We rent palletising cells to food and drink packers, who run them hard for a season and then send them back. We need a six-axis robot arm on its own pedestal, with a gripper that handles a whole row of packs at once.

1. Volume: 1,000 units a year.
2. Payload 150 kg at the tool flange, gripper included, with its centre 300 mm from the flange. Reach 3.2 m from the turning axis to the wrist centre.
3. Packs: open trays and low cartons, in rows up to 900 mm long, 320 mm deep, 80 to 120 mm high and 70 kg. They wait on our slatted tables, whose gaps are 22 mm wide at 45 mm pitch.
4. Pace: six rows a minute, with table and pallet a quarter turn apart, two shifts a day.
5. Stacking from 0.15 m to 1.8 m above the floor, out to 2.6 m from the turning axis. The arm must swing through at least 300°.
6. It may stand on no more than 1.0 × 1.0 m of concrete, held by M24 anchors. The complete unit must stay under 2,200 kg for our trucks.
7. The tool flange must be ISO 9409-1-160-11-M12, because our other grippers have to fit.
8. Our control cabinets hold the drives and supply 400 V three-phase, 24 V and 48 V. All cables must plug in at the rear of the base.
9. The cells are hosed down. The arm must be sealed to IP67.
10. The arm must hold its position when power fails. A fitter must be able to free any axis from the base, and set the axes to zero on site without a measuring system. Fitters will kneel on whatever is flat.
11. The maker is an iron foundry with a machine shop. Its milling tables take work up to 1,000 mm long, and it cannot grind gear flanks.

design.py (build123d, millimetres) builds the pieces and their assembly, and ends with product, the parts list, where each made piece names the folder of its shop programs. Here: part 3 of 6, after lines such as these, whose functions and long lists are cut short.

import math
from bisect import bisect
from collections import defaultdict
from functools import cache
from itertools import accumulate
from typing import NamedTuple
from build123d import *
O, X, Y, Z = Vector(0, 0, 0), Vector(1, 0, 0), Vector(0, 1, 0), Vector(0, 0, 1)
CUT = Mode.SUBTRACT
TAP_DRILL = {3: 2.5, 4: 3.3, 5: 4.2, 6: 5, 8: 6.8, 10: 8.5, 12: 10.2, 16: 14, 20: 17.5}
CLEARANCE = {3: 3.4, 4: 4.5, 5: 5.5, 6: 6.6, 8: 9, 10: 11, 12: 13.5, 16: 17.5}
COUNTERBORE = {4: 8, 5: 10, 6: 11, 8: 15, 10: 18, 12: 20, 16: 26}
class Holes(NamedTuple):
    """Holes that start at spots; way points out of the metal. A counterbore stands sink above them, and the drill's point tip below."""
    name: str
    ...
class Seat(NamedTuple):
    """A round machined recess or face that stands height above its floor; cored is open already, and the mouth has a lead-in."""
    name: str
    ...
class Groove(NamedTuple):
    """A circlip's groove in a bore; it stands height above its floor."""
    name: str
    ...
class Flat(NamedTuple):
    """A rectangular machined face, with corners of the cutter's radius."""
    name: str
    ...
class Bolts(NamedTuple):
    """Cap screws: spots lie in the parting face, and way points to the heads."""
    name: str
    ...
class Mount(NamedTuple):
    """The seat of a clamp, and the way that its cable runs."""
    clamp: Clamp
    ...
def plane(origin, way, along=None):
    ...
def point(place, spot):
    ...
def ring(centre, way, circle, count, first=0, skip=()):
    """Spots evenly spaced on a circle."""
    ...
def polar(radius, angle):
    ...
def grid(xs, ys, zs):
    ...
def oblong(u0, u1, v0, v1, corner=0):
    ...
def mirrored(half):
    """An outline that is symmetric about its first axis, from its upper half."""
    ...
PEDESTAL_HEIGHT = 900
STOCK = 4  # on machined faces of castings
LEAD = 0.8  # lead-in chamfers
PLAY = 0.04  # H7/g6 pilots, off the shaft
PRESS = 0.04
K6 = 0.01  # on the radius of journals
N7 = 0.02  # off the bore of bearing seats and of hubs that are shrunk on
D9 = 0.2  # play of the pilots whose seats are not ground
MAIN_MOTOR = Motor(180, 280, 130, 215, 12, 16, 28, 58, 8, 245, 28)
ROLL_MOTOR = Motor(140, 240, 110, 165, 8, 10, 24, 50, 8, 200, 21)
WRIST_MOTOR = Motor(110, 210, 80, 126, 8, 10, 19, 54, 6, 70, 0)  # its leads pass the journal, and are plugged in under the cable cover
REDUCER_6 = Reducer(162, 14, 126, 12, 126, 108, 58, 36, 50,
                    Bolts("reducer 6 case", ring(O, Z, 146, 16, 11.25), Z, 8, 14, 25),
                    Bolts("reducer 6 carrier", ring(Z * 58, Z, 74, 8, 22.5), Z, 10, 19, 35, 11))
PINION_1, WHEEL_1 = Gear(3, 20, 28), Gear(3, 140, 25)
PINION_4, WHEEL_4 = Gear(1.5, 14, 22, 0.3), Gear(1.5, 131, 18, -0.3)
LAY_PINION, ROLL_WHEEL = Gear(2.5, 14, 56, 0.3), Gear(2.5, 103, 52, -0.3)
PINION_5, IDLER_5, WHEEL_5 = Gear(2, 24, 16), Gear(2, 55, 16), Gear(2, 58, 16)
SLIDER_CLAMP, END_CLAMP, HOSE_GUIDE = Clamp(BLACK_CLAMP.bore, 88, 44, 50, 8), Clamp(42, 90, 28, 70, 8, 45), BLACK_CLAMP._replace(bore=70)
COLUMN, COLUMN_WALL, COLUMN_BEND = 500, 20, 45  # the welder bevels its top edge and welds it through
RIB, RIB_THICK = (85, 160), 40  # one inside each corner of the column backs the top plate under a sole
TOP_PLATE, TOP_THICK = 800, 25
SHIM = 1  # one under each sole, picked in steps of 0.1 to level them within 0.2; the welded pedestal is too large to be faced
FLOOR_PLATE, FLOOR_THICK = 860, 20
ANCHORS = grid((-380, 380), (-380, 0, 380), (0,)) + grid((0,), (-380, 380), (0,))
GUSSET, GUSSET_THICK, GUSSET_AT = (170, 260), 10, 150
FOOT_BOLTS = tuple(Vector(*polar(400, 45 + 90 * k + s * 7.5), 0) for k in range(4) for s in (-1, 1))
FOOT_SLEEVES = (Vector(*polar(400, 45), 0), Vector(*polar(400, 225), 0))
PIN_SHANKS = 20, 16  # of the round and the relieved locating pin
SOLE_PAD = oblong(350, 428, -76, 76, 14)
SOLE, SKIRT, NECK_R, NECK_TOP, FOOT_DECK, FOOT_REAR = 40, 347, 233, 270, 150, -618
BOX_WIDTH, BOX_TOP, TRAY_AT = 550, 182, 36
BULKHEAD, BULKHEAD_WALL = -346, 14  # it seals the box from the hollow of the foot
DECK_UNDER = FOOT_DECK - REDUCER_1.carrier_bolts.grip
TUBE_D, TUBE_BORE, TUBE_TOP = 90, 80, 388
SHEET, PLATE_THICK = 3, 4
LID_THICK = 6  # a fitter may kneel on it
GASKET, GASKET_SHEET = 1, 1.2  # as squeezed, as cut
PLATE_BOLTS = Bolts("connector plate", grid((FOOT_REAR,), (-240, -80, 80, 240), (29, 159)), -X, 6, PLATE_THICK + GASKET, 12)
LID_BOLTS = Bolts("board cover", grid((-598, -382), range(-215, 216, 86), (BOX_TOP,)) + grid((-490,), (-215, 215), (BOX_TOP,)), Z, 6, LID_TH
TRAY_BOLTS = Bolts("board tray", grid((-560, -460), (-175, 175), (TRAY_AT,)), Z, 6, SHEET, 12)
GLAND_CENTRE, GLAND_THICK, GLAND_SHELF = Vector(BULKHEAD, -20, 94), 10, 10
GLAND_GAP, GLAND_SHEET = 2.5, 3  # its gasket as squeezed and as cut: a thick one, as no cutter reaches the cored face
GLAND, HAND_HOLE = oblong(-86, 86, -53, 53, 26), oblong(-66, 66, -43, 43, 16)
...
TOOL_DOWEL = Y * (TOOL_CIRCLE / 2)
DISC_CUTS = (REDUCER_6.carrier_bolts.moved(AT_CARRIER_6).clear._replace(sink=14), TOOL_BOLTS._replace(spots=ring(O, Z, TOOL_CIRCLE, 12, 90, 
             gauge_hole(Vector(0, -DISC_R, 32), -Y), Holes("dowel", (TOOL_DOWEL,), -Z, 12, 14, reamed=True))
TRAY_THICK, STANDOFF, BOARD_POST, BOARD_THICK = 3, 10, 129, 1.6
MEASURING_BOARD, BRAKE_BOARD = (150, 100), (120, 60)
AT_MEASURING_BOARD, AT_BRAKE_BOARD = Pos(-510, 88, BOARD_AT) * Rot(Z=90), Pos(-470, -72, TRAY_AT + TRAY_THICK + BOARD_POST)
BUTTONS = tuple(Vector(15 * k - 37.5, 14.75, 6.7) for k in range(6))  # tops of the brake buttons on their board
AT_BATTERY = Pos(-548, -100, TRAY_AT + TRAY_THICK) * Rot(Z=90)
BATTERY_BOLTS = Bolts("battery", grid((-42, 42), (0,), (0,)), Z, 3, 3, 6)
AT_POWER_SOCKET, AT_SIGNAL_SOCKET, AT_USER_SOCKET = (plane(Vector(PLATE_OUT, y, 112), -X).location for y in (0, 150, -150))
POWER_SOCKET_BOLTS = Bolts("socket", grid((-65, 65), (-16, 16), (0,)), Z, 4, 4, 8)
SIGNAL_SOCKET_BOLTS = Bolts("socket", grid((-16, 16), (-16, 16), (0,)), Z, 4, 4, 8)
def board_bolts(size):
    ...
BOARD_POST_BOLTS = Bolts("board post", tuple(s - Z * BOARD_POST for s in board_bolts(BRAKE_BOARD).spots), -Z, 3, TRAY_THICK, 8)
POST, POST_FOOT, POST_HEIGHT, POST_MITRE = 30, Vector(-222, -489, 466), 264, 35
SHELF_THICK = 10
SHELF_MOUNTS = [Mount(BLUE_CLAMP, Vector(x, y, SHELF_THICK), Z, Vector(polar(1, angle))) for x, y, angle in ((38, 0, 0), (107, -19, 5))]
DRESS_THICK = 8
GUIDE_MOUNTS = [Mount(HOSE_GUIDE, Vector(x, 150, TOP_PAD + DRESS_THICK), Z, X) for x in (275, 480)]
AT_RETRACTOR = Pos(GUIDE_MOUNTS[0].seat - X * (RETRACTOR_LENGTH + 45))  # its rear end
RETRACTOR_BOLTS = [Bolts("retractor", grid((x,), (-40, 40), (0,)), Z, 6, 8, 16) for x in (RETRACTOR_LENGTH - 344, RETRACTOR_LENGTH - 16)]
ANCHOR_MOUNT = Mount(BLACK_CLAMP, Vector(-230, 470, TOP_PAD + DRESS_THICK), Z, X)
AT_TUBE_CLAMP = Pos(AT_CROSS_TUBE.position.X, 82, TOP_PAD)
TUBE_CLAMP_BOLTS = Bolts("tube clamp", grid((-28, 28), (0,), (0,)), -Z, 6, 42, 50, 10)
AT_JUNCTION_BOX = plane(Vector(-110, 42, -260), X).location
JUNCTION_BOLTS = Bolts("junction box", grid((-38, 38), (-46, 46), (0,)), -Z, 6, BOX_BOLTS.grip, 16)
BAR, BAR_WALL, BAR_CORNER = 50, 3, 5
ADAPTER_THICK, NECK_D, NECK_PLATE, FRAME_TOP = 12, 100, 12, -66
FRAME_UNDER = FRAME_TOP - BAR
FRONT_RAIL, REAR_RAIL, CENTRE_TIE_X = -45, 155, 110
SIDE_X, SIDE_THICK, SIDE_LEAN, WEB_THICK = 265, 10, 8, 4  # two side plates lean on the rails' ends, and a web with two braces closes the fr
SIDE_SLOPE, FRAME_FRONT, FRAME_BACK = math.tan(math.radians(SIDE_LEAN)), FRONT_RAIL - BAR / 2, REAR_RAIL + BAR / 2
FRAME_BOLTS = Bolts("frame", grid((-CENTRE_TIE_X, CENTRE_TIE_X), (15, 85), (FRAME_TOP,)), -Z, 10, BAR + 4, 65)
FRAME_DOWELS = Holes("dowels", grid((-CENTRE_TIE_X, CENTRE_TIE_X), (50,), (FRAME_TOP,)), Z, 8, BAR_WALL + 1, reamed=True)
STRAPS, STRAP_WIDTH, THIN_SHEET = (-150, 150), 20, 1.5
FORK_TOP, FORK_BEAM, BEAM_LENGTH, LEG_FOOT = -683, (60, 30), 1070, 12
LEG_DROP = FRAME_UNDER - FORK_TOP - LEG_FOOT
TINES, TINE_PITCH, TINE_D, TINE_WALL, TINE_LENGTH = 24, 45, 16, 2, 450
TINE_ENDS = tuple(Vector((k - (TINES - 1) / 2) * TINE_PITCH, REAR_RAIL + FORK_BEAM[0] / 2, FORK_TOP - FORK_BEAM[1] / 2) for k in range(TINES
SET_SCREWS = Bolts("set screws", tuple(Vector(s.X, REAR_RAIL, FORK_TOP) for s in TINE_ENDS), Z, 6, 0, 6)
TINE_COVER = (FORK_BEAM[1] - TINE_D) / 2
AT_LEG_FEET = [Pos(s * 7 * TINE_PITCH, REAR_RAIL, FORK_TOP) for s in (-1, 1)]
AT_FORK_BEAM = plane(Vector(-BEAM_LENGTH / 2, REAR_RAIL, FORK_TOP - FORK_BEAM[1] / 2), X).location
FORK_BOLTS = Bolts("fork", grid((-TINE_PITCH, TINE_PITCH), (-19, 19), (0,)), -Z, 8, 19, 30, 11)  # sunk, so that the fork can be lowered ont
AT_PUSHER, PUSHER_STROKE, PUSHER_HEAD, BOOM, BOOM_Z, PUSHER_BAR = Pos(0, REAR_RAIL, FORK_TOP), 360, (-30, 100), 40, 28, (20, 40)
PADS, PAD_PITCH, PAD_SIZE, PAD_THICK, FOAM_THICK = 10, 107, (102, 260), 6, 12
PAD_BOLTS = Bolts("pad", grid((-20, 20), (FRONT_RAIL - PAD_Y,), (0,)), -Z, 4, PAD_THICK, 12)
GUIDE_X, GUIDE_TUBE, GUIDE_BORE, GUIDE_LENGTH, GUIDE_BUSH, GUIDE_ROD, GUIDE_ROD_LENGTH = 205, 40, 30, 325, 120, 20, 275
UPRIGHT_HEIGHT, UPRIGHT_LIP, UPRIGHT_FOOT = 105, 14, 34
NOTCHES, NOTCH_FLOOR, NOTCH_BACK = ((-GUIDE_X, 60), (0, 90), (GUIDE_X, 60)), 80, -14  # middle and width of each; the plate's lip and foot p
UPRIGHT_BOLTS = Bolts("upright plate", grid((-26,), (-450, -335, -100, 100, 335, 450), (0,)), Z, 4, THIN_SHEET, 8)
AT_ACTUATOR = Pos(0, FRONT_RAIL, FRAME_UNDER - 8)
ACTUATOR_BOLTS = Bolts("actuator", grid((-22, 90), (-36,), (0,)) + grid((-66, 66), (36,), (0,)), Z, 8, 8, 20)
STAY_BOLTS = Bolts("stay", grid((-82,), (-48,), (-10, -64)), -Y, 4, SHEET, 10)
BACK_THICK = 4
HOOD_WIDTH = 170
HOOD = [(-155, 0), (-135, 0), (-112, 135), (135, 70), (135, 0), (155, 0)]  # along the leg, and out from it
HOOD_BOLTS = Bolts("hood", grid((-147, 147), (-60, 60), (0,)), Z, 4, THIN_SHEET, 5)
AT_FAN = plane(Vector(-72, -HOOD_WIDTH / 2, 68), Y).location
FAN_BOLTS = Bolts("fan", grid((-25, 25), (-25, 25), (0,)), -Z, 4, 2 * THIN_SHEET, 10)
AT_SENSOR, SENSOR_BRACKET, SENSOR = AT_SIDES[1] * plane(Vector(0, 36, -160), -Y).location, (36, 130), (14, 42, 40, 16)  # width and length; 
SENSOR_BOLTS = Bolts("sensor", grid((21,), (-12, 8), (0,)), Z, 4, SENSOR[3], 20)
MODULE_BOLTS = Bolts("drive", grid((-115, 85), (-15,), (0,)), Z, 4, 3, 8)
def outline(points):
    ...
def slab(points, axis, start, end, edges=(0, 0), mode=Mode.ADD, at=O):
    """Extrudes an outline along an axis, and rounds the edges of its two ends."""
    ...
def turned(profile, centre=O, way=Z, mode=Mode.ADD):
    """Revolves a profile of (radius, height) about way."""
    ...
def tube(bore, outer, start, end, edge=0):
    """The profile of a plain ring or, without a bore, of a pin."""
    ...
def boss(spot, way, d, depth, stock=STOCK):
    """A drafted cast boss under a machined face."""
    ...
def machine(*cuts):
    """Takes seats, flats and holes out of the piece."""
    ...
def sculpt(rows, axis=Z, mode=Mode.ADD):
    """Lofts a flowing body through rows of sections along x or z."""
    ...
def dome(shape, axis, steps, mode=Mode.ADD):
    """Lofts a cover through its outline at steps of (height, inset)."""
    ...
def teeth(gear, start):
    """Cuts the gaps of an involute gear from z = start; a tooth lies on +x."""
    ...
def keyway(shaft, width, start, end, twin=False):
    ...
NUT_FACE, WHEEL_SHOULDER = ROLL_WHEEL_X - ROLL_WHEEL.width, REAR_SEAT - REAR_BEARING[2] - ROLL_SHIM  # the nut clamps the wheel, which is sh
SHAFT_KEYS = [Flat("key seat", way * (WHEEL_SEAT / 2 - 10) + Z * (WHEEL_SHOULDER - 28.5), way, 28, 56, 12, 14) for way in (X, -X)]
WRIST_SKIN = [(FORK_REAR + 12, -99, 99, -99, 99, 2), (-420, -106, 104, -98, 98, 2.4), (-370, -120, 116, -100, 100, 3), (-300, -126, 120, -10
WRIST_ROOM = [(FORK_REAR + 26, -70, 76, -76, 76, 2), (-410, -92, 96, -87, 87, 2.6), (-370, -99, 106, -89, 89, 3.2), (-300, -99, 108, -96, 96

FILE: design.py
@cache
def cast_wrist_fork():
    with BuildPart() as fork:
        sculpt(WRIST_SKIN, X)
        turned([(0, FORK_REAR - STOCK), (WRIST_R, FORK_REAR - STOCK), (WRIST_R, FORK_REAR + 24, 3), (0, FORK_REAR + 24)], O, X)
        slab(right_cheek(), Y, RIGHT_FACE - STOCK, -88, (0, 12))
        slab(left_cheek(), Y, 88, LEFT_FACE + STOCK, (12, 0))
        slab(oblong(THROAT, 300, -FORK_GAP, FORK_GAP, 40), Z, -150, 150, mode=CUT)
        turned([(0, -110), (119, -110), (112, -86, 8), (0, -86)], O, Y)
        slab(oblong(104, 124, 3, 13, 2), Y, -112, -87, (2, 2))  # sighting mark of axis 5
        turned([(0, 110), (101, 110), (92, 85, 8), (0, 85)], O, Y)
        slab([(-400, 99), (THROAT + 1, 113), (THROAT + 1, 130), (-400, 130)], Y, -36, 36, mode=CUT)  # flat between the shoulders
        add(Rot(Y=-22) * extrude(Plane.YZ.offset(94) * outline(oblong(95, 115, -24, 24, 9)), 12, dir=X, mode=Mode.PRIVATE), mode=CUT)  # recess in the left cheek
        sculpt(WRIST_ROOM, X, CUT)
        turned(tube(0, 122, FORK_REAR - 10, FORK_REAR + 40), O, X, CUT)
        slab(right_cheek(25), Y, RIGHT_FACE - 10, GEAR_WALL, (0, 2), CUT)
        slab(left_cheek(20), Y, 114, LEFT_FACE + 10, (3, 0), CUT)
        slab(oblong(MOTOR_5.X - 74, MOTOR_5.X + 66, -66, 66, 14), Y, MOTOR_5.Y + STOCK, LEFT_FACE + 10, mode=CUT)
        boss(CHEEK_MOUNT.seat, Y, CHEEK_MOUNT.pad, 8)
        for x in IDLERS:
            boss(Vector(x, AXLE_FACE, 0), -Y, 36, 6)
            boss(Vector(x, -87, 0), Y, 26, 20, 0)
        turned(tube(0, 142, -130, -80), O, Y, CUT)
        turned(tube(0, 108, 80, 130), O, Y, CUT)
        turned(tube(0, 58, -30, 10), MOTOR_5, Y, CUT)
    return fork.part


def make_wrist_fork():
    with BuildPart() as fork:
        add(cast_wrist_fork())
        machine(*FORK_CUTS)
    return fork.part


FILL_5 = Vector(-194, -184, 28)
RIGHT_COVER_CUTS = (Flat("joint face", Vector(-138, RIGHT_FACE, 0), Y, 536, 260, STOCK + 1), RIGHT_BOLTS.clear, *oil_port(FILL_5, -Y, 28))
LEFT_COVER_CUTS = (Flat("joint face", Vector(-150, LEFT_FACE, 0), -Y, 512, 212, STOCK + 1), LEFT_BOLTS.clear)


@cache
def cast_wrist_gear_cover():
    with BuildPart() as cover:
        dome(right_cheek, Y, [(RIGHT_FACE + STOCK, 0), (-148, 1), (-162, 12), (-177, 32), (-186, 54)])
        dome(right_cheek, Y, [(RIGHT_FACE + STOCK + 1, 25), (-150, 28), (-160, 30), (-170, 40), (-175, 56)], CUT)
        for spot in RIGHT_BOLTS.clear.spots:  # scallops of the screws
            turned([(0, 2), (8.5, 2), (9.5, 40), (0, 40)], spot, -Y, CUT)
        turned([(0, -182), (54, -182, 2), (60, -188), (0, -188)], O, Y, CUT)
        for x, z in ((-250, 12), (-160, 4)):
            turned([(0, -184.5), (13, -184.5), (15, -187), (0, -187)], Vector(x, 0, z), Y, CUT)
        boss(FILL_5 + Y * 16, Y, 30, 10, 0)
    return cover.part


def make_wrist_gear_cover():
    with BuildPart() as cover:
        add(cast_wrist_gear_cover())
        machine(*RIGHT_COVER_CUTS)
    return cover.part


@cache
def cast_wrist_cable_cover():
    with BuildPart() as cover:
        dome(left_cheek, Y, [(LEFT_FACE - STOCK, 0), (130, 1), (148, 14), (161, 30), (166, 46)])
        dome(left_cheek, Y, [(LEFT_FACE - STOCK - 1, 19), (145, 21), (156, 34), (160, 48)], CUT)
    return cover.part


def make_wrist_cable_cover():
    with BuildPart() as cover:
        add(cast_wrist_cable_cover())
        machine(*LEFT_COVER_CUTS)
    return cover.part


@cache
def cast_tilt_housing():
    with BuildPart() as housing:
        turned([(0, 2), (TILT_R - 1, 2, 3), (TILT_R + 1, REDUCER_6_X + STOCK), (0, REDUCER_6_X + STOCK)], O, X)
        slab(mirrored([(-69, 69, 69), (30, 69, 40), (72, 20)]), Y, -TILT_SIDE, -56, (3, 0))
        slab(mirrored([(-56, 56, 56), (36, 56, 40), (72, 20)]), Y, 56, TILT_SIDE, (0, 3))
        slab(oblong(-TILT_GAP, TILT_GAP, -58, 58, 20), X, -100, MOTOR_6_X + 1, mode=CUT)
        slab(oblong(-200, 50, -TILT_GAP, TILT_GAP, 45), Z, -100, 100, mode=CUT)
        slab(oblong(-51, 51, -55, 55, 11), X, MOTOR_6_X - STOCK, MOTOR_6_X + 2)
        turned(tube(0, 72, 50, 120), O, X, CUT)
        turned(tube(0, 58, 50, 90), O, Y, CUT)
        turned(tube(0, 118, REDUCER_6_X - 10, 120), O, X, CUT)
    return housing.part


def make_tilt_housing():
    with BuildPart() as housing:
        add(cast_tilt_housing())
        machine(*TILT_CUTS)
    return housing.part


# ---------------------------------------------------------------- turned pieces and gears

CABLE_TUBE = [(TUBE_BORE / 2, DECK_UNDER - 6, -2), (49, DECK_UNDER - 6, -LEAD), (49, DECK_UNDER), (TUBE_D / 2 + PRESS, DECK_UNDER), (TUBE_D / 2 + PRESS, FOOT_DECK), (TUBE_D / 2 - 0.05, FOOT_DECK + 2), (TUBE_D / 2 - 0.05, TUBE_TOP, -1.5), (TUBE_BORE / 2, TUBE_TOP, -2)]
STOP_PIN_PROFILE = [(0, -150), (22.5, -150, -3), (22.5, -1), (22 - PLAY / 2, 0), (22 - PLAY / 2, STOP_SOCKET, -2), (0, STOP_SOCKET)]
STOP_PIN_HOLE = PIN_BOLT.moved(Pos(-STOP_PIN)).tapped
WHEEL_1_BOLTS = Bolts("centre wheel", ring(O, Z, 128, 8), Z, 8, 10, 25)
WHEEL_1_PROFILE = [(52, 0, -LEAD), (WHEEL_1.tip, 0), (WHEEL_1.tip, WHEEL_1.width), (194, WHEEL_1.width), (186, 10), (52, 10)]
WHEEL_1_CUTS = WHEEL_1_BOLTS.clear, Holes("lightening holes", ring(Z * 10, Z, 264, 10), Z, 50, 11)
HUB_1, HUB_4, HUB_5, LAY_HUB = ((d - N7) / 2 for d in (MAIN_MOTOR.shaft, ROLL_MOTOR.shaft, WRIST_MOTOR.shaft, LAY_BEARING[0]))
PINION_1_PROFILE = [(HUB_1, 12, -LEAD), (22, 12, -LEAD), (22, 33), (PINION_1.tip, 33), (PINION_1.tip, 61), (HUB_1, 61)]
PINION_4_NECK = (18, 89, 105, 4)  # across, from, to, fillet
PINION_4_PROFILE = [(0, 58), (HUB_4, 58), (HUB_4, 8, -LEAD), (21, 8, -LEAD), (21, 64), (15, 76), (PINION_4_NECK[0] / 2 + PINION_4_NECK[3], PINION_4_NECK[1]), (PINION_4_NECK[0] / 2, *PINION_4_NECK[1::2]), (PINION_4_NECK[0] / 2, PINION_4_NECK[2]),
                    (PINION_4.tip, PINION_4_NECK[2]), (PINION_4.tip, 127), (TAIL_BEARING[0] / 2, 127), (TAIL_BEARING[0] / 2, 144, -LEAD), (0, 144)]
PINION_4_HOLE = Holes("keyway run-out", (Vector(21, 0, 52.5),), X, 10, 12)
LAY_SHOULDER, LAY_TEETH = -226, GEAR_FLOOR - 1 - LAY_PINION.width
WHEEL_4_PROFILE = [(LAY_HUB, LAY_REAR + LAY_BEARING[2]), (18, LAY_REAR + LAY_BEARING[2]), (18, WHEEL_4_X - WHEEL_4.width), (WHEEL_4.tip, WHEEL_4_X - WHEEL_4.width), (WHEEL_4.tip, WHEEL_4_X), (24, WHEEL_4_X), (24, LAY_SHOULDER), (LAY_HUB, LAY_SHOULDER, -LEAD)]
LAYSHAFT_PROFILE = [(0, LAY_REAR), (12.5 + K6, LAY_REAR, -LEAD), (12.5 + K6, LAY_SHOULDER), (15, LAY_SHOULDER), (15, LAY_TEETH), (LAY_PINION.tip, LAY_TEETH), (LAY_PINION.tip, GEAR_FLOOR - 1), (15, GEAR_FLOOR - 1), (15, GEAR_FLOOR),
                    (12.5 + K6, GEAR_FLOOR), (12.5 + K6, LAY_FRONT, -LEAD), (0, LAY_FRONT)]
LAYSHAFT_KEY = Flat("key seat", Vector(8.5, 0, LAY_SHOULDER - 20), X, 8, 32, 5, 4)
LAY_SLEEVE_PROFILE = tube(LAY_BEARING[1] - 3 * LAY_THROW, LAY_SLEEVE + PRESS, 0, LAY_BEARING[2], -LEAD)
LAY_SLEEVE_BORE = Seat("cup seat", X * LAY_THROW, Z, LAY_BEARING[1] - N7, LAY_BEARING[2])
LAY_SLEEVE_MARK = Holes("mark", (Vector((LAY_SLEEVE + LAY_BEARING[1]) / 4, 0, LAY_BEARING[2]),), Z, 2, 1, tip=0.6)
ROLL_WHEEL_PROFILE = [(WHEEL_SEAT / 2, NUT_FACE), (ROLL_WHEEL.tip, NUT_FACE), (ROLL_WHEEL.tip, ROLL_WHEEL_X), (62, ROLL_WHEEL_X), (62, WHEEL_SHOULDER), (WHEEL_SEAT / 2, WHEEL_SHOULDER, -LEAD)]
PINION_5_PROFILE = [(HUB_5, 24, -LEAD), (17, 24, -LEAD), (17, 38), (PINION_5.tip, 38), (PINION_5.tip, 54), (HUB_5, 54)]
WHEEL_5_PROFILE = [(WRIST_MOTOR.shaft / 2, -30), (WHEEL_5.tip, -30), (WHEEL_5.tip, -14), (WRIST_MOTOR.shaft / 2, -14, -LEAD)]
WHEEL_5_BOLT = Bolts("wheel 5", (Z * -29.5,), -Z, 6, 2.5, 16)  # wheel 5 slides onto its key, and this screw and a washer clamp it against the input's shoulder
IDLER_HUB, IDLER_CIRCLIP = (31, 22), (40.7, 49.5, 1.75)  # the bearing's outer ring stands between the idler's shoulder and a circlip DIN 472 47 x 1.75
IDLER_PROFILE = [(21, 0), (IDLER_5.tip, 0), (IDLER_5.tip, IDLER_5.width), (IDLER_HUB[0], IDLER_5.width, 1), (*IDLER_HUB, -0.5), ((IDLER_BEARING[1] - N7) / 2, IDLER_HUB[1], -0.5), ((IDLER_BEARING[1] - N7) / 2, 2), (21, 2)]
IDLER_GROOVE = Groove("circlip groove", Z * IDLER_5.width, Z, IDLER_CIRCLIP[1], 1.85)
AXLE_PROFILE = [(0, AXLE_SHOULDER - AXLE_DEPTH + 0.5), ((AXLE_SEAT + PRESS) / 2, AXLE_SHOULDER - AXLE_DEPTH + 0.5, -0.5), ((AXLE_SEAT + PRESS) / 2, AXLE_SHOULDER), (17, AXLE_SHOULDER), (17, AXLE_SHOULDER + 10), (13.5, -2), (13.5, 2),
                (10 + K6 / 2, 2), (10 + K6 / 2, 15.8, -LEAD), (0, 15.8)]
JOURNAL_PROFILE = [(JOURNAL_HOLE.d / 2, TILT_SIDE - 4), (45 - PLAY, TILT_SIDE - 4, -LEAD), (45 - PLAY, SUPPORT_Y - 2), (45 + K6, SUPPORT_Y - 1), (45 + K6, 105), (49, 105), (49, 110, -LEAD), (28, 110, -2),
                   (28, JOURNAL_HOLE.spots[0].Y), (JOURNAL_HOLE.d / 2, JOURNAL_HOLE.spots[0].Y, -LEAD)]
DISC_PROFILE = [(20, 8), (DISC_PILOT / 2, 8), (DISC_PILOT / 2, 0, -LEAD), (DISC_R, 0, -1), (DISC_R, 50, 10), (REDUCER_6.carrier_d / 2, 50, -LEAD), (REDUCER_6.carrier_d / 2, DISC_SEAT), (20, DISC_SEAT)]
ROD_END, PISTON_HUB, PISTON_BACK, EYE_STUD, RUN_OUT = len(SPRINGS) * SPRING_STEP - PISTON_FROM_EYE, 54, -PISTON_FROM_EYE - 10, 35, 5
ROD_PROFILE = [(0, ROD_END - PISTON_HUB), (ROD_THREAD / 2, ROD_END - PISTON_HUB, -1.5), (ROD_THREAD / 2, ROD_END), ((ROD_D - PLAY) / 2, ROD_END, -1), ((ROD_D - PLAY) / 2, -EYE_NECK, -2), (ROD_THREAD / 2, -EYE_NECK), (ROD_THREAD / 2, EYE_STUD - EYE_NECK, -1.5), (0, EYE_STUD - EYE_NECK)]
PISTON_SEATS = [(outer / 2 - wire - SPRING_PLAY, SPRING_LIFT[name] + rise - PISTON_FROM_EYE, edge) for name, (wire, outer, *_) in SPRINGS.items() for rise, edge in ((0, 0), (SPRING_STEP, -1.5))]
PISTON_PROFILE = [(ROD_THREAD / 2, ROD_END - PISTON_HUB), (28, ROD_END - PISTON_HUB, -1), (28, PISTON_BACK, 3), (156, PISTON_BACK, -1), (156, -PISTON_FROM_EYE, -1), *PISTON_SEATS, (16, ROD_END), (16, ROD_END - 8), (ROD_THREAD / 2, ROD_END - 8)]
# both threads of the rod are tightened to 400 Nm, by its flats, a pin spanner in the piston and the sides of the eye; two set screws then lock each
ROD_FLATS = [Flat("spanner flat", way * 20.5 + Z * (ROD_END + 32), way, 56, 26, 5.5) for way in (X, -X)]
LOCK_SCREW = 8, 10  # size, length
PISTON_LOCKS, EYE_LOCKS = ([Bolts("locking screw", (way * (ROD_THREAD / 2 + wall) + Z * at,), way, LOCK_SCREW[0], 0, wall) for way in (X, -X)] for wall, at in ((13, ROD_END - PISTON_HUB + 9), (11, 18 - EYE_NECK)))
PISTON_HOLES = Holes("pin spanner", ring(Z * PISTON_BACK, Z, 110, 2, 90), -Z, 12, ROD_END - PISTON_BACK + 1), *(lock.tapped_through(lock.length) for lock in PISTON_LOCKS)
SLEEVE_REAR, SLEEVE_FRONT, ROD_BUSH, TRUNNION_BUSH, EYE_BEARING = 234, CAN_NOSE + 12, (50, 55 + 2 * PRESS, 40), (40, 44 + 2 * PRESS, 40), (40, 62, 28)
EYE_RACE, CIRCLIP, WIPER = 22, (56, 65, 2), (50, 60, 7)
WIPER_SEAT = SLEEVE_FRONT - WIPER[2]
SLEEVE_PROFILE = [(26, SLEEVE_REAR + 40), (27.5, SLEEVE_REAR + 40), (27.5, SLEEVE_REAR, -LEAD), (35, SLEEVE_REAR, -3), (35, 325), (45 - D9 / 2, 345), (45 - D9 / 2, CAN_NOSE), (69, CAN_NOSE), (69, SLEEVE_FRONT, -2),
                  (WIPER[1] / 2, SLEEVE_FRONT, -LEAD), (WIPER[1] / 2, WIPER_SEAT), (27.5, WIPER_SEAT, -LEAD), (27.5, WIPER_SEAT - 40), (26, WIPER_SEAT - 40)]
TRUNNION_PROFILE = [(0, TRUNNION_FACE - TRUNNION_DEPTH + 0.5), (TRUNNION_SEAT / 2 + PRESS, TRUNNION_FACE - TRUNNION_DEPTH + 0.5, -1), (TRUNNION_SEAT / 2 + PRESS, TRUNNION_FACE), (37, TRUNNION_FACE), (37, BRACKET_IN - 2, -0.5),
                    ((PIN_D - PLAY) / 2, BRACKET_IN - 2), ((PIN_D - PLAY) / 2, BRACKET_IN + BRACKET_WIDTH, -1.5), (0, BRACKET_IN + BRACKET_WIDTH)]
EYE_SIDES = EYE.Y - EYE_BEARING[2] / 2, EYE.Y + EYE_BEARING[2] / 2
EYE_PIN_PROFILE = [(0, EAR_OUT + 0.3), ((PIN_HEAD - PLAY) / 2, EAR_OUT + 0.3, -1), ((PIN_HEAD - PLAY) / 2, EYE_SIDES[0], -1.5), ((PIN_D - PLAY) / 2, EYE_SIDES[0]), ((PIN_D - PLAY) / 2, EAR_IN - 1, -1.5), (0, EAR_IN - 1)]
PULLER_THREAD = Holes("puller thread", (Z * EYE_PIN_PROFILE[0][1],), -Z, TAP_DRILL[12], 24, 12, 20)
SPACER_RADII = PIN_D / 2 + 0.2, (PIN_HEAD + PRESS) / 2
SPACER_PROFILE = [(SPACER_RADII[0], EYE_SIDES[1]), (SPACER_RADII[1], EYE_SIDES[1], -1.5), *((r, EYE_STEP + EYE_PIN_DRILLS[0].tip - DRILL_POINT * r) for r in reversed(SPACER_RADII))]
ADAPTER_PROFILE = [(35, -ADAPTER_THICK), (93, -ADAPTER_THICK, -1), (93, 0, -0.5), ((DISC_PILOT - PLAY) / 2, 0), ((DISC_PILOT - PLAY) / 2, 6, -LEAD), (35, 6)]
ADAPTER_CUTS = TOOL_BOLTS.clear, Holes("dowel", (TOOL_DOWEL - Z * ADAPTER_THICK,), -Z, 12, ADAPTER_THICK + 1, reamed=True)
GUIDE_ROD_PROFILE = tube(0, GUIDE_ROD, 0, GUIDE_ROD_LENGTH, -1)
LINER_BUSH_PROFILE = [(LINER_BORE / 2, -LINER_FLANGE[1], 6), (LINER_FLANGE[0] / 2, -LINER_FLANGE[1], 2), (LINER_FLANGE[0] / 2, 0), (LINER_SEAT / 2 + PRESS, 0), (LINER_SEAT / 2 + PRESS, 19, -LEAD),
                      (LINER_D / 2 + 0.1, 19, -LEAD), (LINER_D / 2 + 0.1, 0), (LINER_BORE / 2, 0)]


def make_turned(profile, *cuts):
    with BuildPart() as piece:
        turned(profile)
        machine(*cuts)
    return piece.part


def make_gear(profile, gear, bore=0, key=0, cuts=(), twin=False):
    with BuildPart() as piece:
        turned(profile)
        if key:
            heights = [p[1] for p in profile if abs(2 * p[0] - bore) < 2 * N7]
            keyway(bore, key, min(heights), max(heights) - (5 if profile[0][0] == 0 else 0), twin)
        machine(*cuts)
        teeth(gear, min(p[1] for p in profile if p[0] == gear.tip))
    return piece.part


def make_cable_tube():
    return make_turned(CABLE_TUBE)

def make_stop_pin():
    return make_turned(STOP_PIN_PROFILE, STOP_PIN_HOLE)


def make_centre_wheel():
    return make_gear(WHEEL_1_PROFILE, WHEEL_1, cuts=WHEEL_1_CUTS)


def make_pinion_1():
    return make_gear(PINION_1_PROFILE, PINION_1, MAIN_MOTOR.shaft, MAIN_MOTOR.key)


def make_pinion_4():
    return make_gear(PINION_4_PROFILE, PINION_4, ROLL_MOTOR.shaft, ROLL_MOTOR.key, (PINION_4_HOLE,))


def make_lay_wheel():
    return make_gear(WHEEL_4_PROFILE, WHEEL_4, LAY_BEARING[0], LAYSHAFT_KEY.length)


def make_layshaft():
    return make_gear(LAYSHAFT_PROFILE, LAY_PINION, cuts=(LAYSHAFT_KEY,))


def make_lay_sleeve():
    return make_turned(LAY_SLEEVE_PROFILE, LAY_SLEEVE_BORE, LAY_SLEEVE_MARK)


def make_roll_wheel():
    return make_gear(ROLL_WHEEL_PROFILE, ROLL_WHEEL, WHEEL_SEAT, SHAFT_KEYS[0].length, twin=True)


def make_pinion_5():
    return make_gear(PINION_5_PROFILE, PINION_5, WRIST_MOTOR.shaft, WRIST_MOTOR.key)


def make_idler():
    return make_gear(IDLER_PROFILE, IDLER_5, cuts=(IDLER_GROOVE,))


def make_wheel_5():
    return make_gear(WHEEL_5_PROFILE, WHEEL_5, WRIST_MOTOR.shaft, WRIST_MOTOR.key)


def make_idler_axle():
    return make_turned(AXLE_PROFILE, AXLE_BOLT.clear)


def make_wrist_journal():
    return make_turned(JOURNAL_PROFILE, JOURNAL_BOLTS.moved(plane(O, Y).location.inverse()).clear)


def make_turning_disc():
    return make_turned(DISC_PROFILE, *DISC_CUTS)


def make_balancer_rod():
    return make_turned(ROD_PROFILE, *ROD_FLATS)


def make_piston():
    return make_turned(PISTON_PROFILE, *PISTON_HOLES)


def make_guide_sleeve():
    return make_turned(SLEEVE_PROFILE, SLEEVE_BOLTS.clear)


def make_spring(name):  # the room that its coils take
    wire, outer, *_ = SPRINGS[name]
    return make_turned(tube(outer - 2 * wire, outer, 0, SPRING_FITTED))


def make_outer_spring():
    return make_spring("Outer spring")


def make_middle_spring():
    return make_spring("Middle spring")


def make_inner_spring():
    return make_spring("Inner spring")


def make_trunnion():
    return make_turned(TRUNNION_PROFILE)


def make_eye_pin():
    return make_turned(EYE_PIN_PROFILE, PULLER_THREAD)


def make_eye_spacer():
    return make_turned(SPACER_PROFILE)


def make_adapter():
    return make_turned(ADAPTER_PROFILE, *ADAPTER_CUTS)


BOARD_POST_HOLES = [BOARD_POST_BOLTS._replace(spots=(spot,), way=way).tapped for spot, way in ((O, -Z), (Z * BOARD_POST, Z))]


def make_board_post():
    return make_turned(tube(0, 10, 0, BOARD_POST), *BOARD_POST_HOLES)


def make_guide_rod():
    return make_turned(GUIDE_ROD_PROFILE)


def make_liner_bush():
    return make_turned(LINER_BUSH_PROFILE, LINER_BOLTS.clear)


# ---------------------------------------------------------------- small castings of the balancer

EYE_CUTS = (Seat("bearing bore", Y * (-EYE_WIDTH / 2 - 1), Y, EYE_BEARING[1] - PRESS, EYE_WIDTH + 2, 52, EYE_WIDTH + 1),
            *(Groove("circlip groove", Y * y, Y, CIRCLIP[1], 2.15) for y in (EYE_RACE / 2, -EYE_RACE / 2 - 2.15)),
            Seat("neck face", Z * -EYE_NECK, -Z, 76, STOCK + 1), Holes("rod thread", (Z * (RUN_OUT - EYE_NECK),), -Z, ROD_THREAD - 2, 38, ROD_THREAD, 34, ROD_THREAD + 2, RUN_OUT, fine=2),
            *(lock.tapped_through(lock.length) for lock in EYE_LOCKS))
BRACKET_FOOT = CRADLE_FACE - TRUNNION.X
BRACKET_CUTS = (Flat("foot", X * BRACKET_FOOT, X, 64, 184, STOCK + 1), BRACKET_BOLTS._replace(sink=STOCK + 1).clear,
                Seat("bush bore", Y * (-BRACKET_WIDTH / 2 - 1), Y, round(TRUNNION_BUSH[1]), BRACKET_WIDTH + 2, 34, BRACKET_WIDTH + 1))


@cache
def cast_rod_eye():
    with BuildPart() as eye:
        slab([(-25, -EYE_NECK - STOCK), (25, -EYE_NECK - STOCK), (26, -48, 12), (EYE_R, -22, 30), (EYE_R, EYE_R, EYE_R), (-EYE_R, EYE_R, EYE_R), (-EYE_R, -22, 30), (-26, -48, 12)], Y, -EYE_WIDTH / 2, EYE_WIDTH / 2, (3, 3))
        slab(oblong(-22, 22, -23, 23, 8), Z, -EYE_NECK - STOCK, -36, (0, 4))
        turned(tube(0, EYE_BEARING[1] - 2 * STOCK, -30, 30), O, Y, CUT)
    return eye.part


def make_rod_eye():
    with BuildPart() as eye:
        add(cast_rod_eye())
        machine(*EYE_CUTS)
    return eye.part


@cache
def cast_trunnion_bracket():
    with BuildPart() as bracket:
        top = BRACKET_FOOT - BRACKET_BOLTS.grip - STOCK
        slab(mirrored([(-40, 40, 40), (top, 40, 4), (top, 81, 5), (BRACKET_FOOT + STOCK, 82)]), Y, -BRACKET_WIDTH / 2, BRACKET_WIDTH / 2, (3, 3))
        turned(tube(0, round(TRUNNION_BUSH[1]) - 2 * STOCK, -30, 30), O, Y, CUT)
    return bracket.part


def make_trunnion_bracket():
    with BuildPart() as bracket:
        add(cast_trunnion_bracket())
        machine(*BRACKET_CUTS)
    return bracket.part


# ---------------------------------------------------------------- plate and sheet


def through(bolts, thick, tapped=False, place=Location()):
    """The holes of these screws in a flat piece that lies on z = 0."""
    spots = tuple(Vector(s.X, s.Y, thick) for s in bolts.moved(place).spots)
    if tapped:
        return bolts._replace(spots=spots, way=Z).tapped_through(thick)
    return Holes(bolts.name, spots, Z, CLEARANCE[bolts.size], thick + 1)


def make_plate(points, thick, *cuts, windows=()):
    with BuildPart() as plate:
        slab(points, Z, 0, thick)
        for window in windows:
            slab(window, Z, -1, thick + 1, mode=CUT)
        machine(*cuts)
    return plate.part


def make_folded(path, thick, radius, width, *cuts):
    """A strip that is folded along path in x and z, with its metal to the left, and is centred in y."""
    spots = [Vector(*p) for p in path]
    ways = [(b - a).normalized() for a, b in zip(spots, spots[1:])]
    near, far = [], []
    for spot, before, after in zip(spots, [ways[0], *ways], [*ways, ways[-1]]):
        turn, out = before.cross(after).Z, spot + Z.cross(before + after) * (thick / (1 + before.dot(after)))
        radii = (0, 0) if abs(turn) < 1e-9 else (radius + thick, radius) if turn > 0 else (radius, radius + thick)
        near.append((spot.X, spot.Y, radii[0]))
        far.append((out.X, out.Y, radii[1]))
    with BuildPart() as strip:
        slab(near + far[::-1], Y, -width / 2, width / 2)
        machine(*cuts)
    return strip.part


TOP_UNDER = -SHIM - TOP_THICK
COLUMN_HEIGHT = PEDESTAL_HEIGHT + TOP_UNDER - FLOOR_THICK
COLUMN_HALF = [(-COLUMN / 2, 0), (-COLUMN / 2, -COLUMN / 2), (COLUMN / 2, -COLUMN / 2), (COLUMN / 2, 0)]
TOP_PLATE_HOLES = (Holes("foot bolts", tuple(s + Z * TOP_THICK for s in FOOT_BOLTS), Z, 25, TOP_THICK + 1),
                   *(Holes("guide pin", (s + Z * TOP_THICK,), Z, d, TOP_THICK + 1, reamed=True) for s, d in zip(FOOT_SLEEVES, PIN_SHANKS)))
AT_PLATE = plane(Vector(FOOT_REAR - GASKET, 0, 94), -X).location
AT_LID = Pos(-490, 0, BOX_TOP + GASKET)
AT_TRAY = Pos(-510, 0, TRAY_AT)
AT_WINDOW = plane(Vector(WINDOW_X, WINDOW_Y - GASKET, 0), -Y).location
AT_KEEPER = plane(KEEPER_BOLT.spots[0], -Y).location
AT_BOX_BRACKET = plane(X * (BOX_BOLTS.spots[0].X - BOX_BOLTS.grip), X).location
SOCKETS = ((AT_POWER_SOCKET, POWER_SOCKET_BOLTS, (56, 15)), (AT_USER_SOCKET, POWER_SOCKET_BOLTS, (56, 15)), (AT_SIGNAL_SOCKET, SIGNAL_SOCKET_BOLTS, (12, 12)))  # with half the cut-out
PLATE_THREADS = [through(bolts, PLATE_THICK, True, AT_PLATE.inverse() * at) for at, bolts, _ in SOCKETS]
BUTTON_HOLES = Holes("buttons", tuple(Vector(*tuple(point(AT_LID.inverse() * AT_BRAKE_BOARD, s))[:2], LID_THICK) for s in BUTTONS), Z, 11, LID_THICK + 1)
AT_GUARD = Pos((BUTTON_HOLES.spots[0] + BUTTON_HOLES.spots[-1]) / 2)  # on the cover
GUARD_BOLTS = Bolts("button guard", grid((-56, 56), (0,), (0,)), Z, 4, 10, 16)
GUARD_THREADS = through(GUARD_BOLTS, LID_THICK, True, AT_GUARD)
TRAY_HOLES = [through(BATTERY_BOLTS, TRAY_THICK, True, AT_TRAY.inverse() * AT_BATTERY), through(BOARD_POST_BOLTS, TRAY_THICK, False, AT_TRAY.inverse() * AT_BRAKE_BOARD),
              through(board_bolts(MEASURING_BOARD), TRAY_THICK, False, AT_TRAY.inverse() * AT_MEASURING_BOARD)._replace(d=4.2)]
SHELF_THREADS = [through(mount.bolts, SHELF_THICK, True) for mount in SHELF_MOUNTS]
GLAND_THREADS = through(FOOT_MOUNT.bolts, GLAND_SHELF, True)
DRESS_THREADS = [through(mount.bolts, DRESS_THICK, True) for mount in GUIDE_MOUNTS] + [through(TUBE_CLAMP_BOLTS, DRESS_THICK, True, AT_TUBE_CLAMP), through(RETRACTOR_BOLTS[1], DRESS_THICK, True, AT_RETRACTOR)]
BEARER_THREADS = through(ANCHOR_MOUNT.bolts, DRESS_THICK, True), through(RETRACTOR_BOLTS[0], DRESS_THICK, True, AT_RETRACTOR)
BACK_PLATE_THREADS = [through(bolts, BACK_THICK, True) for bolts in (HOOD_BOLTS, MODULE_BOLTS)]
HAND_MOUNT = Mount(END_CLAMP, Vector(-82, FRAME_FRONT - 46, -102), Z, X)
SENSOR_THREADS = through(SENSOR_BOLTS, PLATE_THICK, True)
AT_OUTRIGGER = Pos(HAND_MOUNT.seat - Z * DRESS_THICK)
AT_STAY = plane(Vector(-76, FRONT_RAIL + STAY_BOLTS.spots[0].Y, AT_OUTRIGGER.position.Z), -Y).location
OUTRIGGER_THREADS = through(HAND_MOUNT.bolts, DRESS_THICK, True, AT_OUTRIGGER.inverse())
LEG_FOOT_THREADS = through(FORK_BOLTS, LEG_FOOT, True)
NECK_PLATE_HOLES = through(FRAME_BOLTS, NECK_PLATE, True), FRAME_DOWELS._replace(spots=tuple(Vector(s.X, s.Y, NECK_PLATE) for s in FRAME_DOWELS.spots), depth=NECK_PLATE + 1)
CLAMP_ARM_THREADS = through(SHAFT_MOUNT.bolts, CLAMP_ARM_BOLTS.grip, True, AT_CLAMP_ARM.inverse())
END_PLATE_HOLES = through(END_BOLTS, END_BOLTS.grip), JACK_THREAD
CHEEK_PLANE = Plane.XZ.location.inverse()
# outline, holes, window
PLATE_GASKET = oblong(-254, 254, -73, 73, 10), through(PLATE_BOLTS, GASKET_SHEET, place=AT_PLATE.inverse()), oblong(-227, 227, -57, 57, 14)
COVER_GASKET = oblong(-119, 119, -227, 227, 12), through(LID_BOLTS, GASKET_SHEET, place=AT_LID.inverse()), oblong(-100, 100, -202, 202, 14)
GLAND_GASKET = GLAND, through(GLAND_BOLTS, GLAND_SHEET, place=AT_GLAND.inverse()), HAND_HOLE
GEAR_COVER_GASKET = right_cheek(1), through(RIGHT_BOLTS, GASKET_SHEET, place=CHEEK_PLANE), right_cheek(24)
CABLE_COVER_GASKET = left_cheek(1), through(LEFT_BOLTS, GASKET_SHEET, place=CHEEK_PLANE), left_cheek(19)
WINDOW_GASKET = oblong(-87, 87, -37, 37, 37), through(WINDOW_BOLTS, GASKET_SHEET, place=AT_WINDOW.inverse()), oblong(-63, 63, -26, 26, 26)
CAP_GASKET = oblong(-97, 97, -97, 97, 97), through(CAP_BOLTS, GASKET_SHEET, place=AT_CAP.inverse()), oblong(-76, 76, -76, 76, 76)
FOAM = [(-50, -130, 2), *(p for x in (-27, 0, 27) for p in ((x - 6, -130), (x - 6, -40, 5), (x + 6, -40, 5), (x + 6, -130))), (50, -130, 2), (50, 60, 2), (-50, 60, 2)]
UPRIGHT = [(-UPRIGHT_FOOT, 0), (0, 0), (0, UPRIGHT_HEIGHT), (-UPRIGHT_LIP, UPRIGHT_HEIGHT)]
STRAP = [(0, -60), (0, 0), (40, 0)]


def make_gasket(points, holes, window, thick=GASKET_SHEET):
    return make_plate(points, thick, holes, windows=[window])


def make_floor_plate():
    return make_plate(oblong(-FLOOR_PLATE / 2, FLOOR_PLATE / 2, -FLOOR_PLATE / 2, FLOOR_PLATE / 2, 20), FLOOR_THICK, Holes("anchors", tuple(s + Z * FLOOR_THICK for s in ANCHORS), Z, 30, FLOOR_THICK + 1), windows=[oblong(-200, 200, -200, 200, 40)])


def make_column_half():
    return make_folded(COLUMN_HALF, COLUMN_WALL, COLUMN_BEND, COLUMN_HEIGHT)


def make_gusset(size=GUSSET, thick=GUSSET_THICK):
    return make_plate([(0, 0), (size[0], 0), (size[0], 15), (15, size[1]), (0, size[1])], thick)


def make_corner_rib():
    return make_gusset(RIB, RIB_THICK)


def make_top_plate():
    return make_plate(oblong(-TOP_PLATE / 2, TOP_PLATE / 2, -TOP_PLATE / 2, TOP_PLATE / 2, 15), TOP_THICK, *TOP_PLATE_HOLES, windows=[oblong(-190, 190, -190, 190, 140)])


def make_foot_shim():
    *bolts, pin = (point(Rot(Z=-45), s + Z * SHIM) for s in (*FOOT_BOLTS[:2], FOOT_SLEEVES[0]))
    return make_plate(SOLE_PAD, SHIM, Holes("foot bolts", tuple(bolts), Z, 24.5, SHIM + 1), Holes("guide pin", (pin,), Z, 24, SHIM + 1))


def make_connector_plate():
    middles = [((AT_PLATE.inverse() * at).position, half) for at, _, half in SOCKETS]
    return make_plate(PLATE_GASKET[0], PLATE_THICK, through(PLATE_BOLTS, PLATE_THICK, place=AT_PLATE.inverse()), *PLATE_THREADS,
                      windows=[oblong(p.X - u, p.X + u, p.Y - v, p.Y + v, 4) for p, (u, v) in middles])


def make_plate_gasket():
    return make_gasket(*PLATE_GASKET)


def make_board_cover():
    return make_plate(COVER_GASKET[0], LID_THICK, through(LID_BOLTS, LID_THICK, place=AT_LID.inverse()), BUTTON_HOLES, GUARD_THREADS)


def make_button_guard():  # only a finger reaches the brake buttons through its slot
    return make_plate(oblong(-66, 66, -20, 20, 10), GUARD_BOLTS.grip, through(GUARD_BOLTS, GUARD_BOLTS.grip), windows=[oblong(-47, 47, -10, 10, 9)])


def make_cover_gasket():
    return make_gasket(*COVER_GASKET)


def make_gland_plate():
    return make_plate(GLAND, GLAND_THICK, through(GLAND_BOLTS, GLAND_THICK, place=AT_GLAND.inverse()), TRUNK_HOLE.moved(AT_GLAND.inverse()))


def make_gland_shelf():
    root, end, right, left = BULKHEAD - GLAND_GAP, FOOT_MOUNT.seat.X + 28, GLAND_CENTRE.Y - 30, GLAND_CENTRE.Y + 30
    return make_plate([(root, right), (end, right, 6), (end, left, 6), (root, left)], GLAND_SHELF, GLAND_THREADS)


def make_gland_gasket():
    return make_gasket(*GLAND_GASKET, GLAND_SHEET)


def make_board_tray():
    return make_plate([(-66, -190, 6), (66, -190, 6), (66, -115, 6), (110, -115, 6), (110, -30, 6), (66, -30, 6), (66, 190, 6), (-66, 190, 6)], TRAY_THICK, through(TRAY_BOLTS, TRAY_THICK, place=AT_TRAY.inverse()), *TRAY_HOLES)


def make_board(size):
    return make_plate(oblong(-size[0] / 2, size[0] / 2, -size[1] / 2, size[1] / 2), BOARD_THICK, through(board_bolts(size), BOARD_THICK)._replace(d=3.2))


def make_measuring_board():
    return make_board(MEASURING_BOARD)


def make_brake_board():
    return make_board(BRAKE_BOARD)


def make_end_plate():
    return make_plate([(*polar(194, 22.5 + 45 * k), 60) for k in range(8)], END_BOLTS.grip, *END_PLATE_HOLES)


def make_pin_keeper():
    return make_plate(oblong(-13, 13, -56, 12, 10), KEEPER_BOLT.grip, through(KEEPER_BOLT, KEEPER_BOLT.grip, place=AT_KEEPER.inverse()))


def make_window_cover():
    return make_plate(WINDOW_GASKET[0], SHEET, through(WINDOW_BOLTS, SHEET, place=AT_WINDOW.inverse()))


def make_window_gasket():
    return make_gasket(*WINDOW_GASKET)


def make_cap_gasket():  # it is slipped over the harness before that goes into the forearm
    return make_gasket(*CAP_GASKET)


def make_clamp_arm():
    thick = CLAMP_ARM_BOLTS.grip
    return make_plate(oblong(WINDOW_X - 28, SHAFT_MOUNT.seat.X + 28, -11, 11, 6), thick, through(CLAMP_ARM_BOLTS, thick, place=AT_CLAMP_ARM.inverse()), CLAMP_ARM_THREADS)


def make_gear_cover_gasket():
    return make_gasket(*GEAR_COVER_GASKET)


def make_cable_cover_gasket():
    return make_gasket(*CABLE_COVER_GASKET)


def make_upper_shelf():
    return make_plate(oblong(-30, 80, -22, 22, 4), SHELF_THICK, SHELF_THREADS[0])


def make_lower_shelf():
    return make_plate([(-30, -15), (70, -44, 10), (148, -37, 6), (144, 8, 6), (-30, 15)], SHELF_THICK, SHELF_THREADS[1])


def make_hose_bracket():
    return make_plate([(198, -30, 8), (345, -30, 20), (365, -80, 8), (415, -80, 8), (430, 100, 30), (530, 115, 8), (530, 190, 8), (198, 206, 8)], DRESS_THICK, through(DRESS_BOLTS, DRESS_THICK), *DRESS_THREADS, windows=[oblong(280, 350, 5, 100, 15)])


def make_retractor_bearer():
    anchor = ANCHOR_MOUNT.seat
    return make_plate([(-124, -52, 12), (-64, -52, 12), (-64, 200, 60), (anchor.X + 48, anchor.Y + 32, 10), (anchor.X - 56, anchor.Y + 32, 10), (anchor.X - 48, anchor.Y - 32, 20), (-160, 190, 60), (-124, 70, 60)],
                      DRESS_THICK, through(BEARER_BOLTS, DRESS_THICK), *BEARER_THREADS)


def make_box_bracket():
    return make_plate([(-130, -124, 5), (-60, -124, 5), (-45, -190, 10), (100, -190, 5), (100, -330, 5), (-22, -330, 5), (-130, -160, 5)], BOX_BOLTS.grip,
                      through(BOX_BOLTS, BOX_BOLTS.grip, place=AT_BOX_BRACKET.inverse()), through(JUNCTION_BOLTS, BOX_BOLTS.grip, place=AT_BOX_BRACKET.inverse() * AT_JUNCTION_BOX), windows=[[(-78, -205, 4), (-22, -210, 4), (-22, -292, 4)]])

def make_side_plate():
    """It lies with the gripper's depth along x, and y up its slope from under the rails. Its front edge clears the upright plate, then the cartons."""
    foot = -LEG_DROP / math.cos(math.radians(SIDE_LEAN)) + SIDE_THICK * SIDE_SLOPE
    return make_plate([(FRAME_BACK, BAR, 4), (FRAME_FRONT, BAR, 8), (FRAME_FRONT, -70, 80), (2, -210, 80), (2, -320, 50), (128, -420, 80), (128, foot), (FRAME_BACK, foot)], SIDE_THICK,
                      windows=[[(148, -10, 14), (-40, -10, 14), (-40, -62, 30), (-20, -100, 14), (148, -100, 14)], [(148, -124, 14), (-6, -124, 10), (34, -202, 60), (34, -304, 24), (148, -395, 10)]])


def make_frame_web():
    """It lies with the gripper's height along y."""
    def edge(z, inset=3, corner=0):
        return SIDE_X + (FRAME_UNDER - z) * SIDE_SLOPE - inset, z, corner

    def both(half):
        return [*half, *((-x, *rest) for x, *rest in reversed(half))]

    foot = FORK_TOP + LEG_FOOT
    gap = [edge(-245, 22, 12), (188, -245, 12), edge(-520, 22, 5)]
    return make_plate(both([edge(FRAME_TOP - 8, corner=4), edge(foot), (295, foot), (222, -425, 300), (165, -276, 16)]), WEB_THICK,
                      windows=[both([(108, FRAME_UNDER - 14, 14), (151, -240, 12)]), both(gap)[:3], both(gap)[3:]])


def make_sensor_bracket():
    width, half = SENSOR_BRACKET[0], SENSOR_BRACKET[1] / 2
    return make_plate([(0, -half), (width, 12 - half, 6), (width, half - 12, 6), (0, half)], PLATE_THICK, SENSOR_THREADS)


def make_leg_foot():
    return make_plate(oblong(-60, 60, -30, 30, 4), LEG_FOOT, LEG_FOOT_THREADS)


def make_neck_plate():
    access = Holes("flange screws", tuple(s + Z * NECK_PLATE for s in TOOL_BOLTS.spots[:4]), Z, 21, NECK_PLATE + 1)
    side = CENTRE_TIE_X + BAR / 2
    return make_plate([(-side, -58, 6), (side, -58, 6), (side, 102, 6), (-side, 102, 6)], NECK_PLATE, access, Holes("bore", (Z * NECK_PLATE,), Z, 70, NECK_PLATE + 1), *NECK_PLATE_HOLES)


def make_actuator_plate():
    return make_plate(oblong(-84, 116, -48, 48, 5), ACTUATOR_BOLTS.grip, through(ACTUATOR_BOLTS, ACTUATOR_BOLTS.grip))


def make_outrigger():
    return make_plate(oblong(-36, 36, -22, FRAME_FRONT - HAND_MOUNT.seat.Y, 4), DRESS_THICK, OUTRIGGER_THREADS)


def make_outrigger_stay():
    return make_plate(oblong(-22, 22, -102, 0, 2), SHEET, through(STAY_BOLTS, SHEET, place=AT_STAY.inverse() * AT_ACTUATOR))


def make_pad():
    return make_plate(oblong(-PAD_SIZE[0] / 2, PAD_SIZE[0] / 2, -PAD_SIZE[1] / 2, PAD_SIZE[1] / 2, 4), PAD_THICK, through(PAD_BOLTS, PAD_THICK), windows=[oblong(x - 4, x + 4, -115, 30, 4) for x in (-26, 0, 26)])


def make_pad_foam():
    return make_plate(FOAM, FOAM_THICK)


def make_upright_plate():
    with BuildPart() as plate:
        add(make_folded(UPRIGHT, THIN_SHEET, 2, BEAM_LENGTH, UPRIGHT_BOLTS.clear))
        for middle, width in NOTCHES:
            slab(oblong(-width / 2, width / 2, NOTCH_FLOOR, UPRIGHT_HEIGHT), X, -UPRIGHT_LIP, 0, mode=CUT, at=Y * middle)
            slab(oblong(-width / 2, width / 2, 0, THIN_SHEET), X, -UPRIGHT_FOOT, NOTCH_BACK, mode=CUT, at=Y * middle)
    return plate.part


def make_rail_strap():
    return make_folded(STRAP, THIN_SHEET, 2, STRAP_WIDTH)


def make_back_plate():
    return make_plate(oblong(-156, 156, -HOOD_WIDTH / 2 - 3, HOOD_WIDTH / 2 + 3, 3), BACK_THICK, *BACK_PLATE_THREADS)


def make_hood():
    return make_folded(HOOD, THIN_SHEET, 2, HOOD_WIDTH, HOOD_BOLTS.clear)


HOOD_SIDE = [(-136.5, 0), (-113.2, 136.8, 3.5), (136.5, 71.2, 3.5), (136.5, 0)]


def make_hood_front():
    fan = Plane.XZ.location.inverse() * AT_FAN
    return make_plate(HOOD_SIDE, THIN_SHEET, through(FAN_BOLTS, THIN_SHEET, place=fan), Holes("fan", (Vector(fan.position.X, fan.position.Y, THIN_SHEET),), Z, 57, THIN_SHEET + 1))


def make_fan_guard():
    slots = [[(u, v, 1) for u, v in (polar(r, a), polar(r + 7, a), polar(r + 8, a + 23), polar(r + 7, a + 46), polar(r, a + 46))] for r in (9, 20) for a in range(r, r + 360, 60)]
    return make_plate(oblong(-38, 38, -38, 38, 3), THIN_SHEET, through(FAN_BOLTS, THIN_SHEET), windows=slots)


def make_hood_rear():
    return make_plate([*HOOD_SIDE, (80, 0), (80, 45, 8), (-110, 45, 8), (-110, 0)], THIN_SHEET)


# ---------------------------------------------------------------- sawn tube


def make_box_tube(width, height, wall, length, lean=(0, 0), cuts=()):
    """Hollow section along z from 0 to length; lean mitres its ends across the width."""
    with BuildPart() as bar:
        for inset, mode in ((0, Mode.ADD), (wall, CUT)):
            slab(oblong(inset - width / 2, width / 2 - inset, inset - height / 2, height / 2 - inset, BAR_CORNER - inset), Z, -width, length + width, mode=mode)
        for at, angle, keep in zip((0, length), lean, (Keep.TOP, Keep.BOTTOM)):
            split(bisect_by=Plane(Z * at, z_dir=Z.rotate(Axis.Y, -angle)), keep=keep)
        machine(*cuts)
    return bar.part


def inside_tube(bolts, depth):
    """The holes of screws whose heads or sleeves bear inside a hollow section, and reach it through the far wall."""
    return Holes("key holes", tuple(s + bolts.way * depth for s in bolts.spots), bolts.way, COUNTERBORE[bolts.size] + 0.5, bolts.grip + 1), Holes(bolts.name, bolts.spots, -bolts.way, CLEARANCE[bolts.size], bolts.grip + 1)


FORK_BEAM_HOLES = [*(FORK_BOLTS.moved(AT_FORK_BEAM.inverse() * at).clear for at in (*AT_LEG_FEET, AT_PUSHER)), SET_SCREWS.moved(AT_FORK_BEAM.inverse()).tapped_through(TINE_COVER),
                   Holes("tines", tuple(point(AT_FORK_BEAM.inverse(), s) for s in TINE_ENDS), X, TINE_D + 0.1, FORK_BEAM[0] + 1, reamed=True)]
POST_HOLES = inside_tube(POST_BOLTS.moved((Pos(POST_FOOT) * Rot(Z=90)).inverse()), POST)
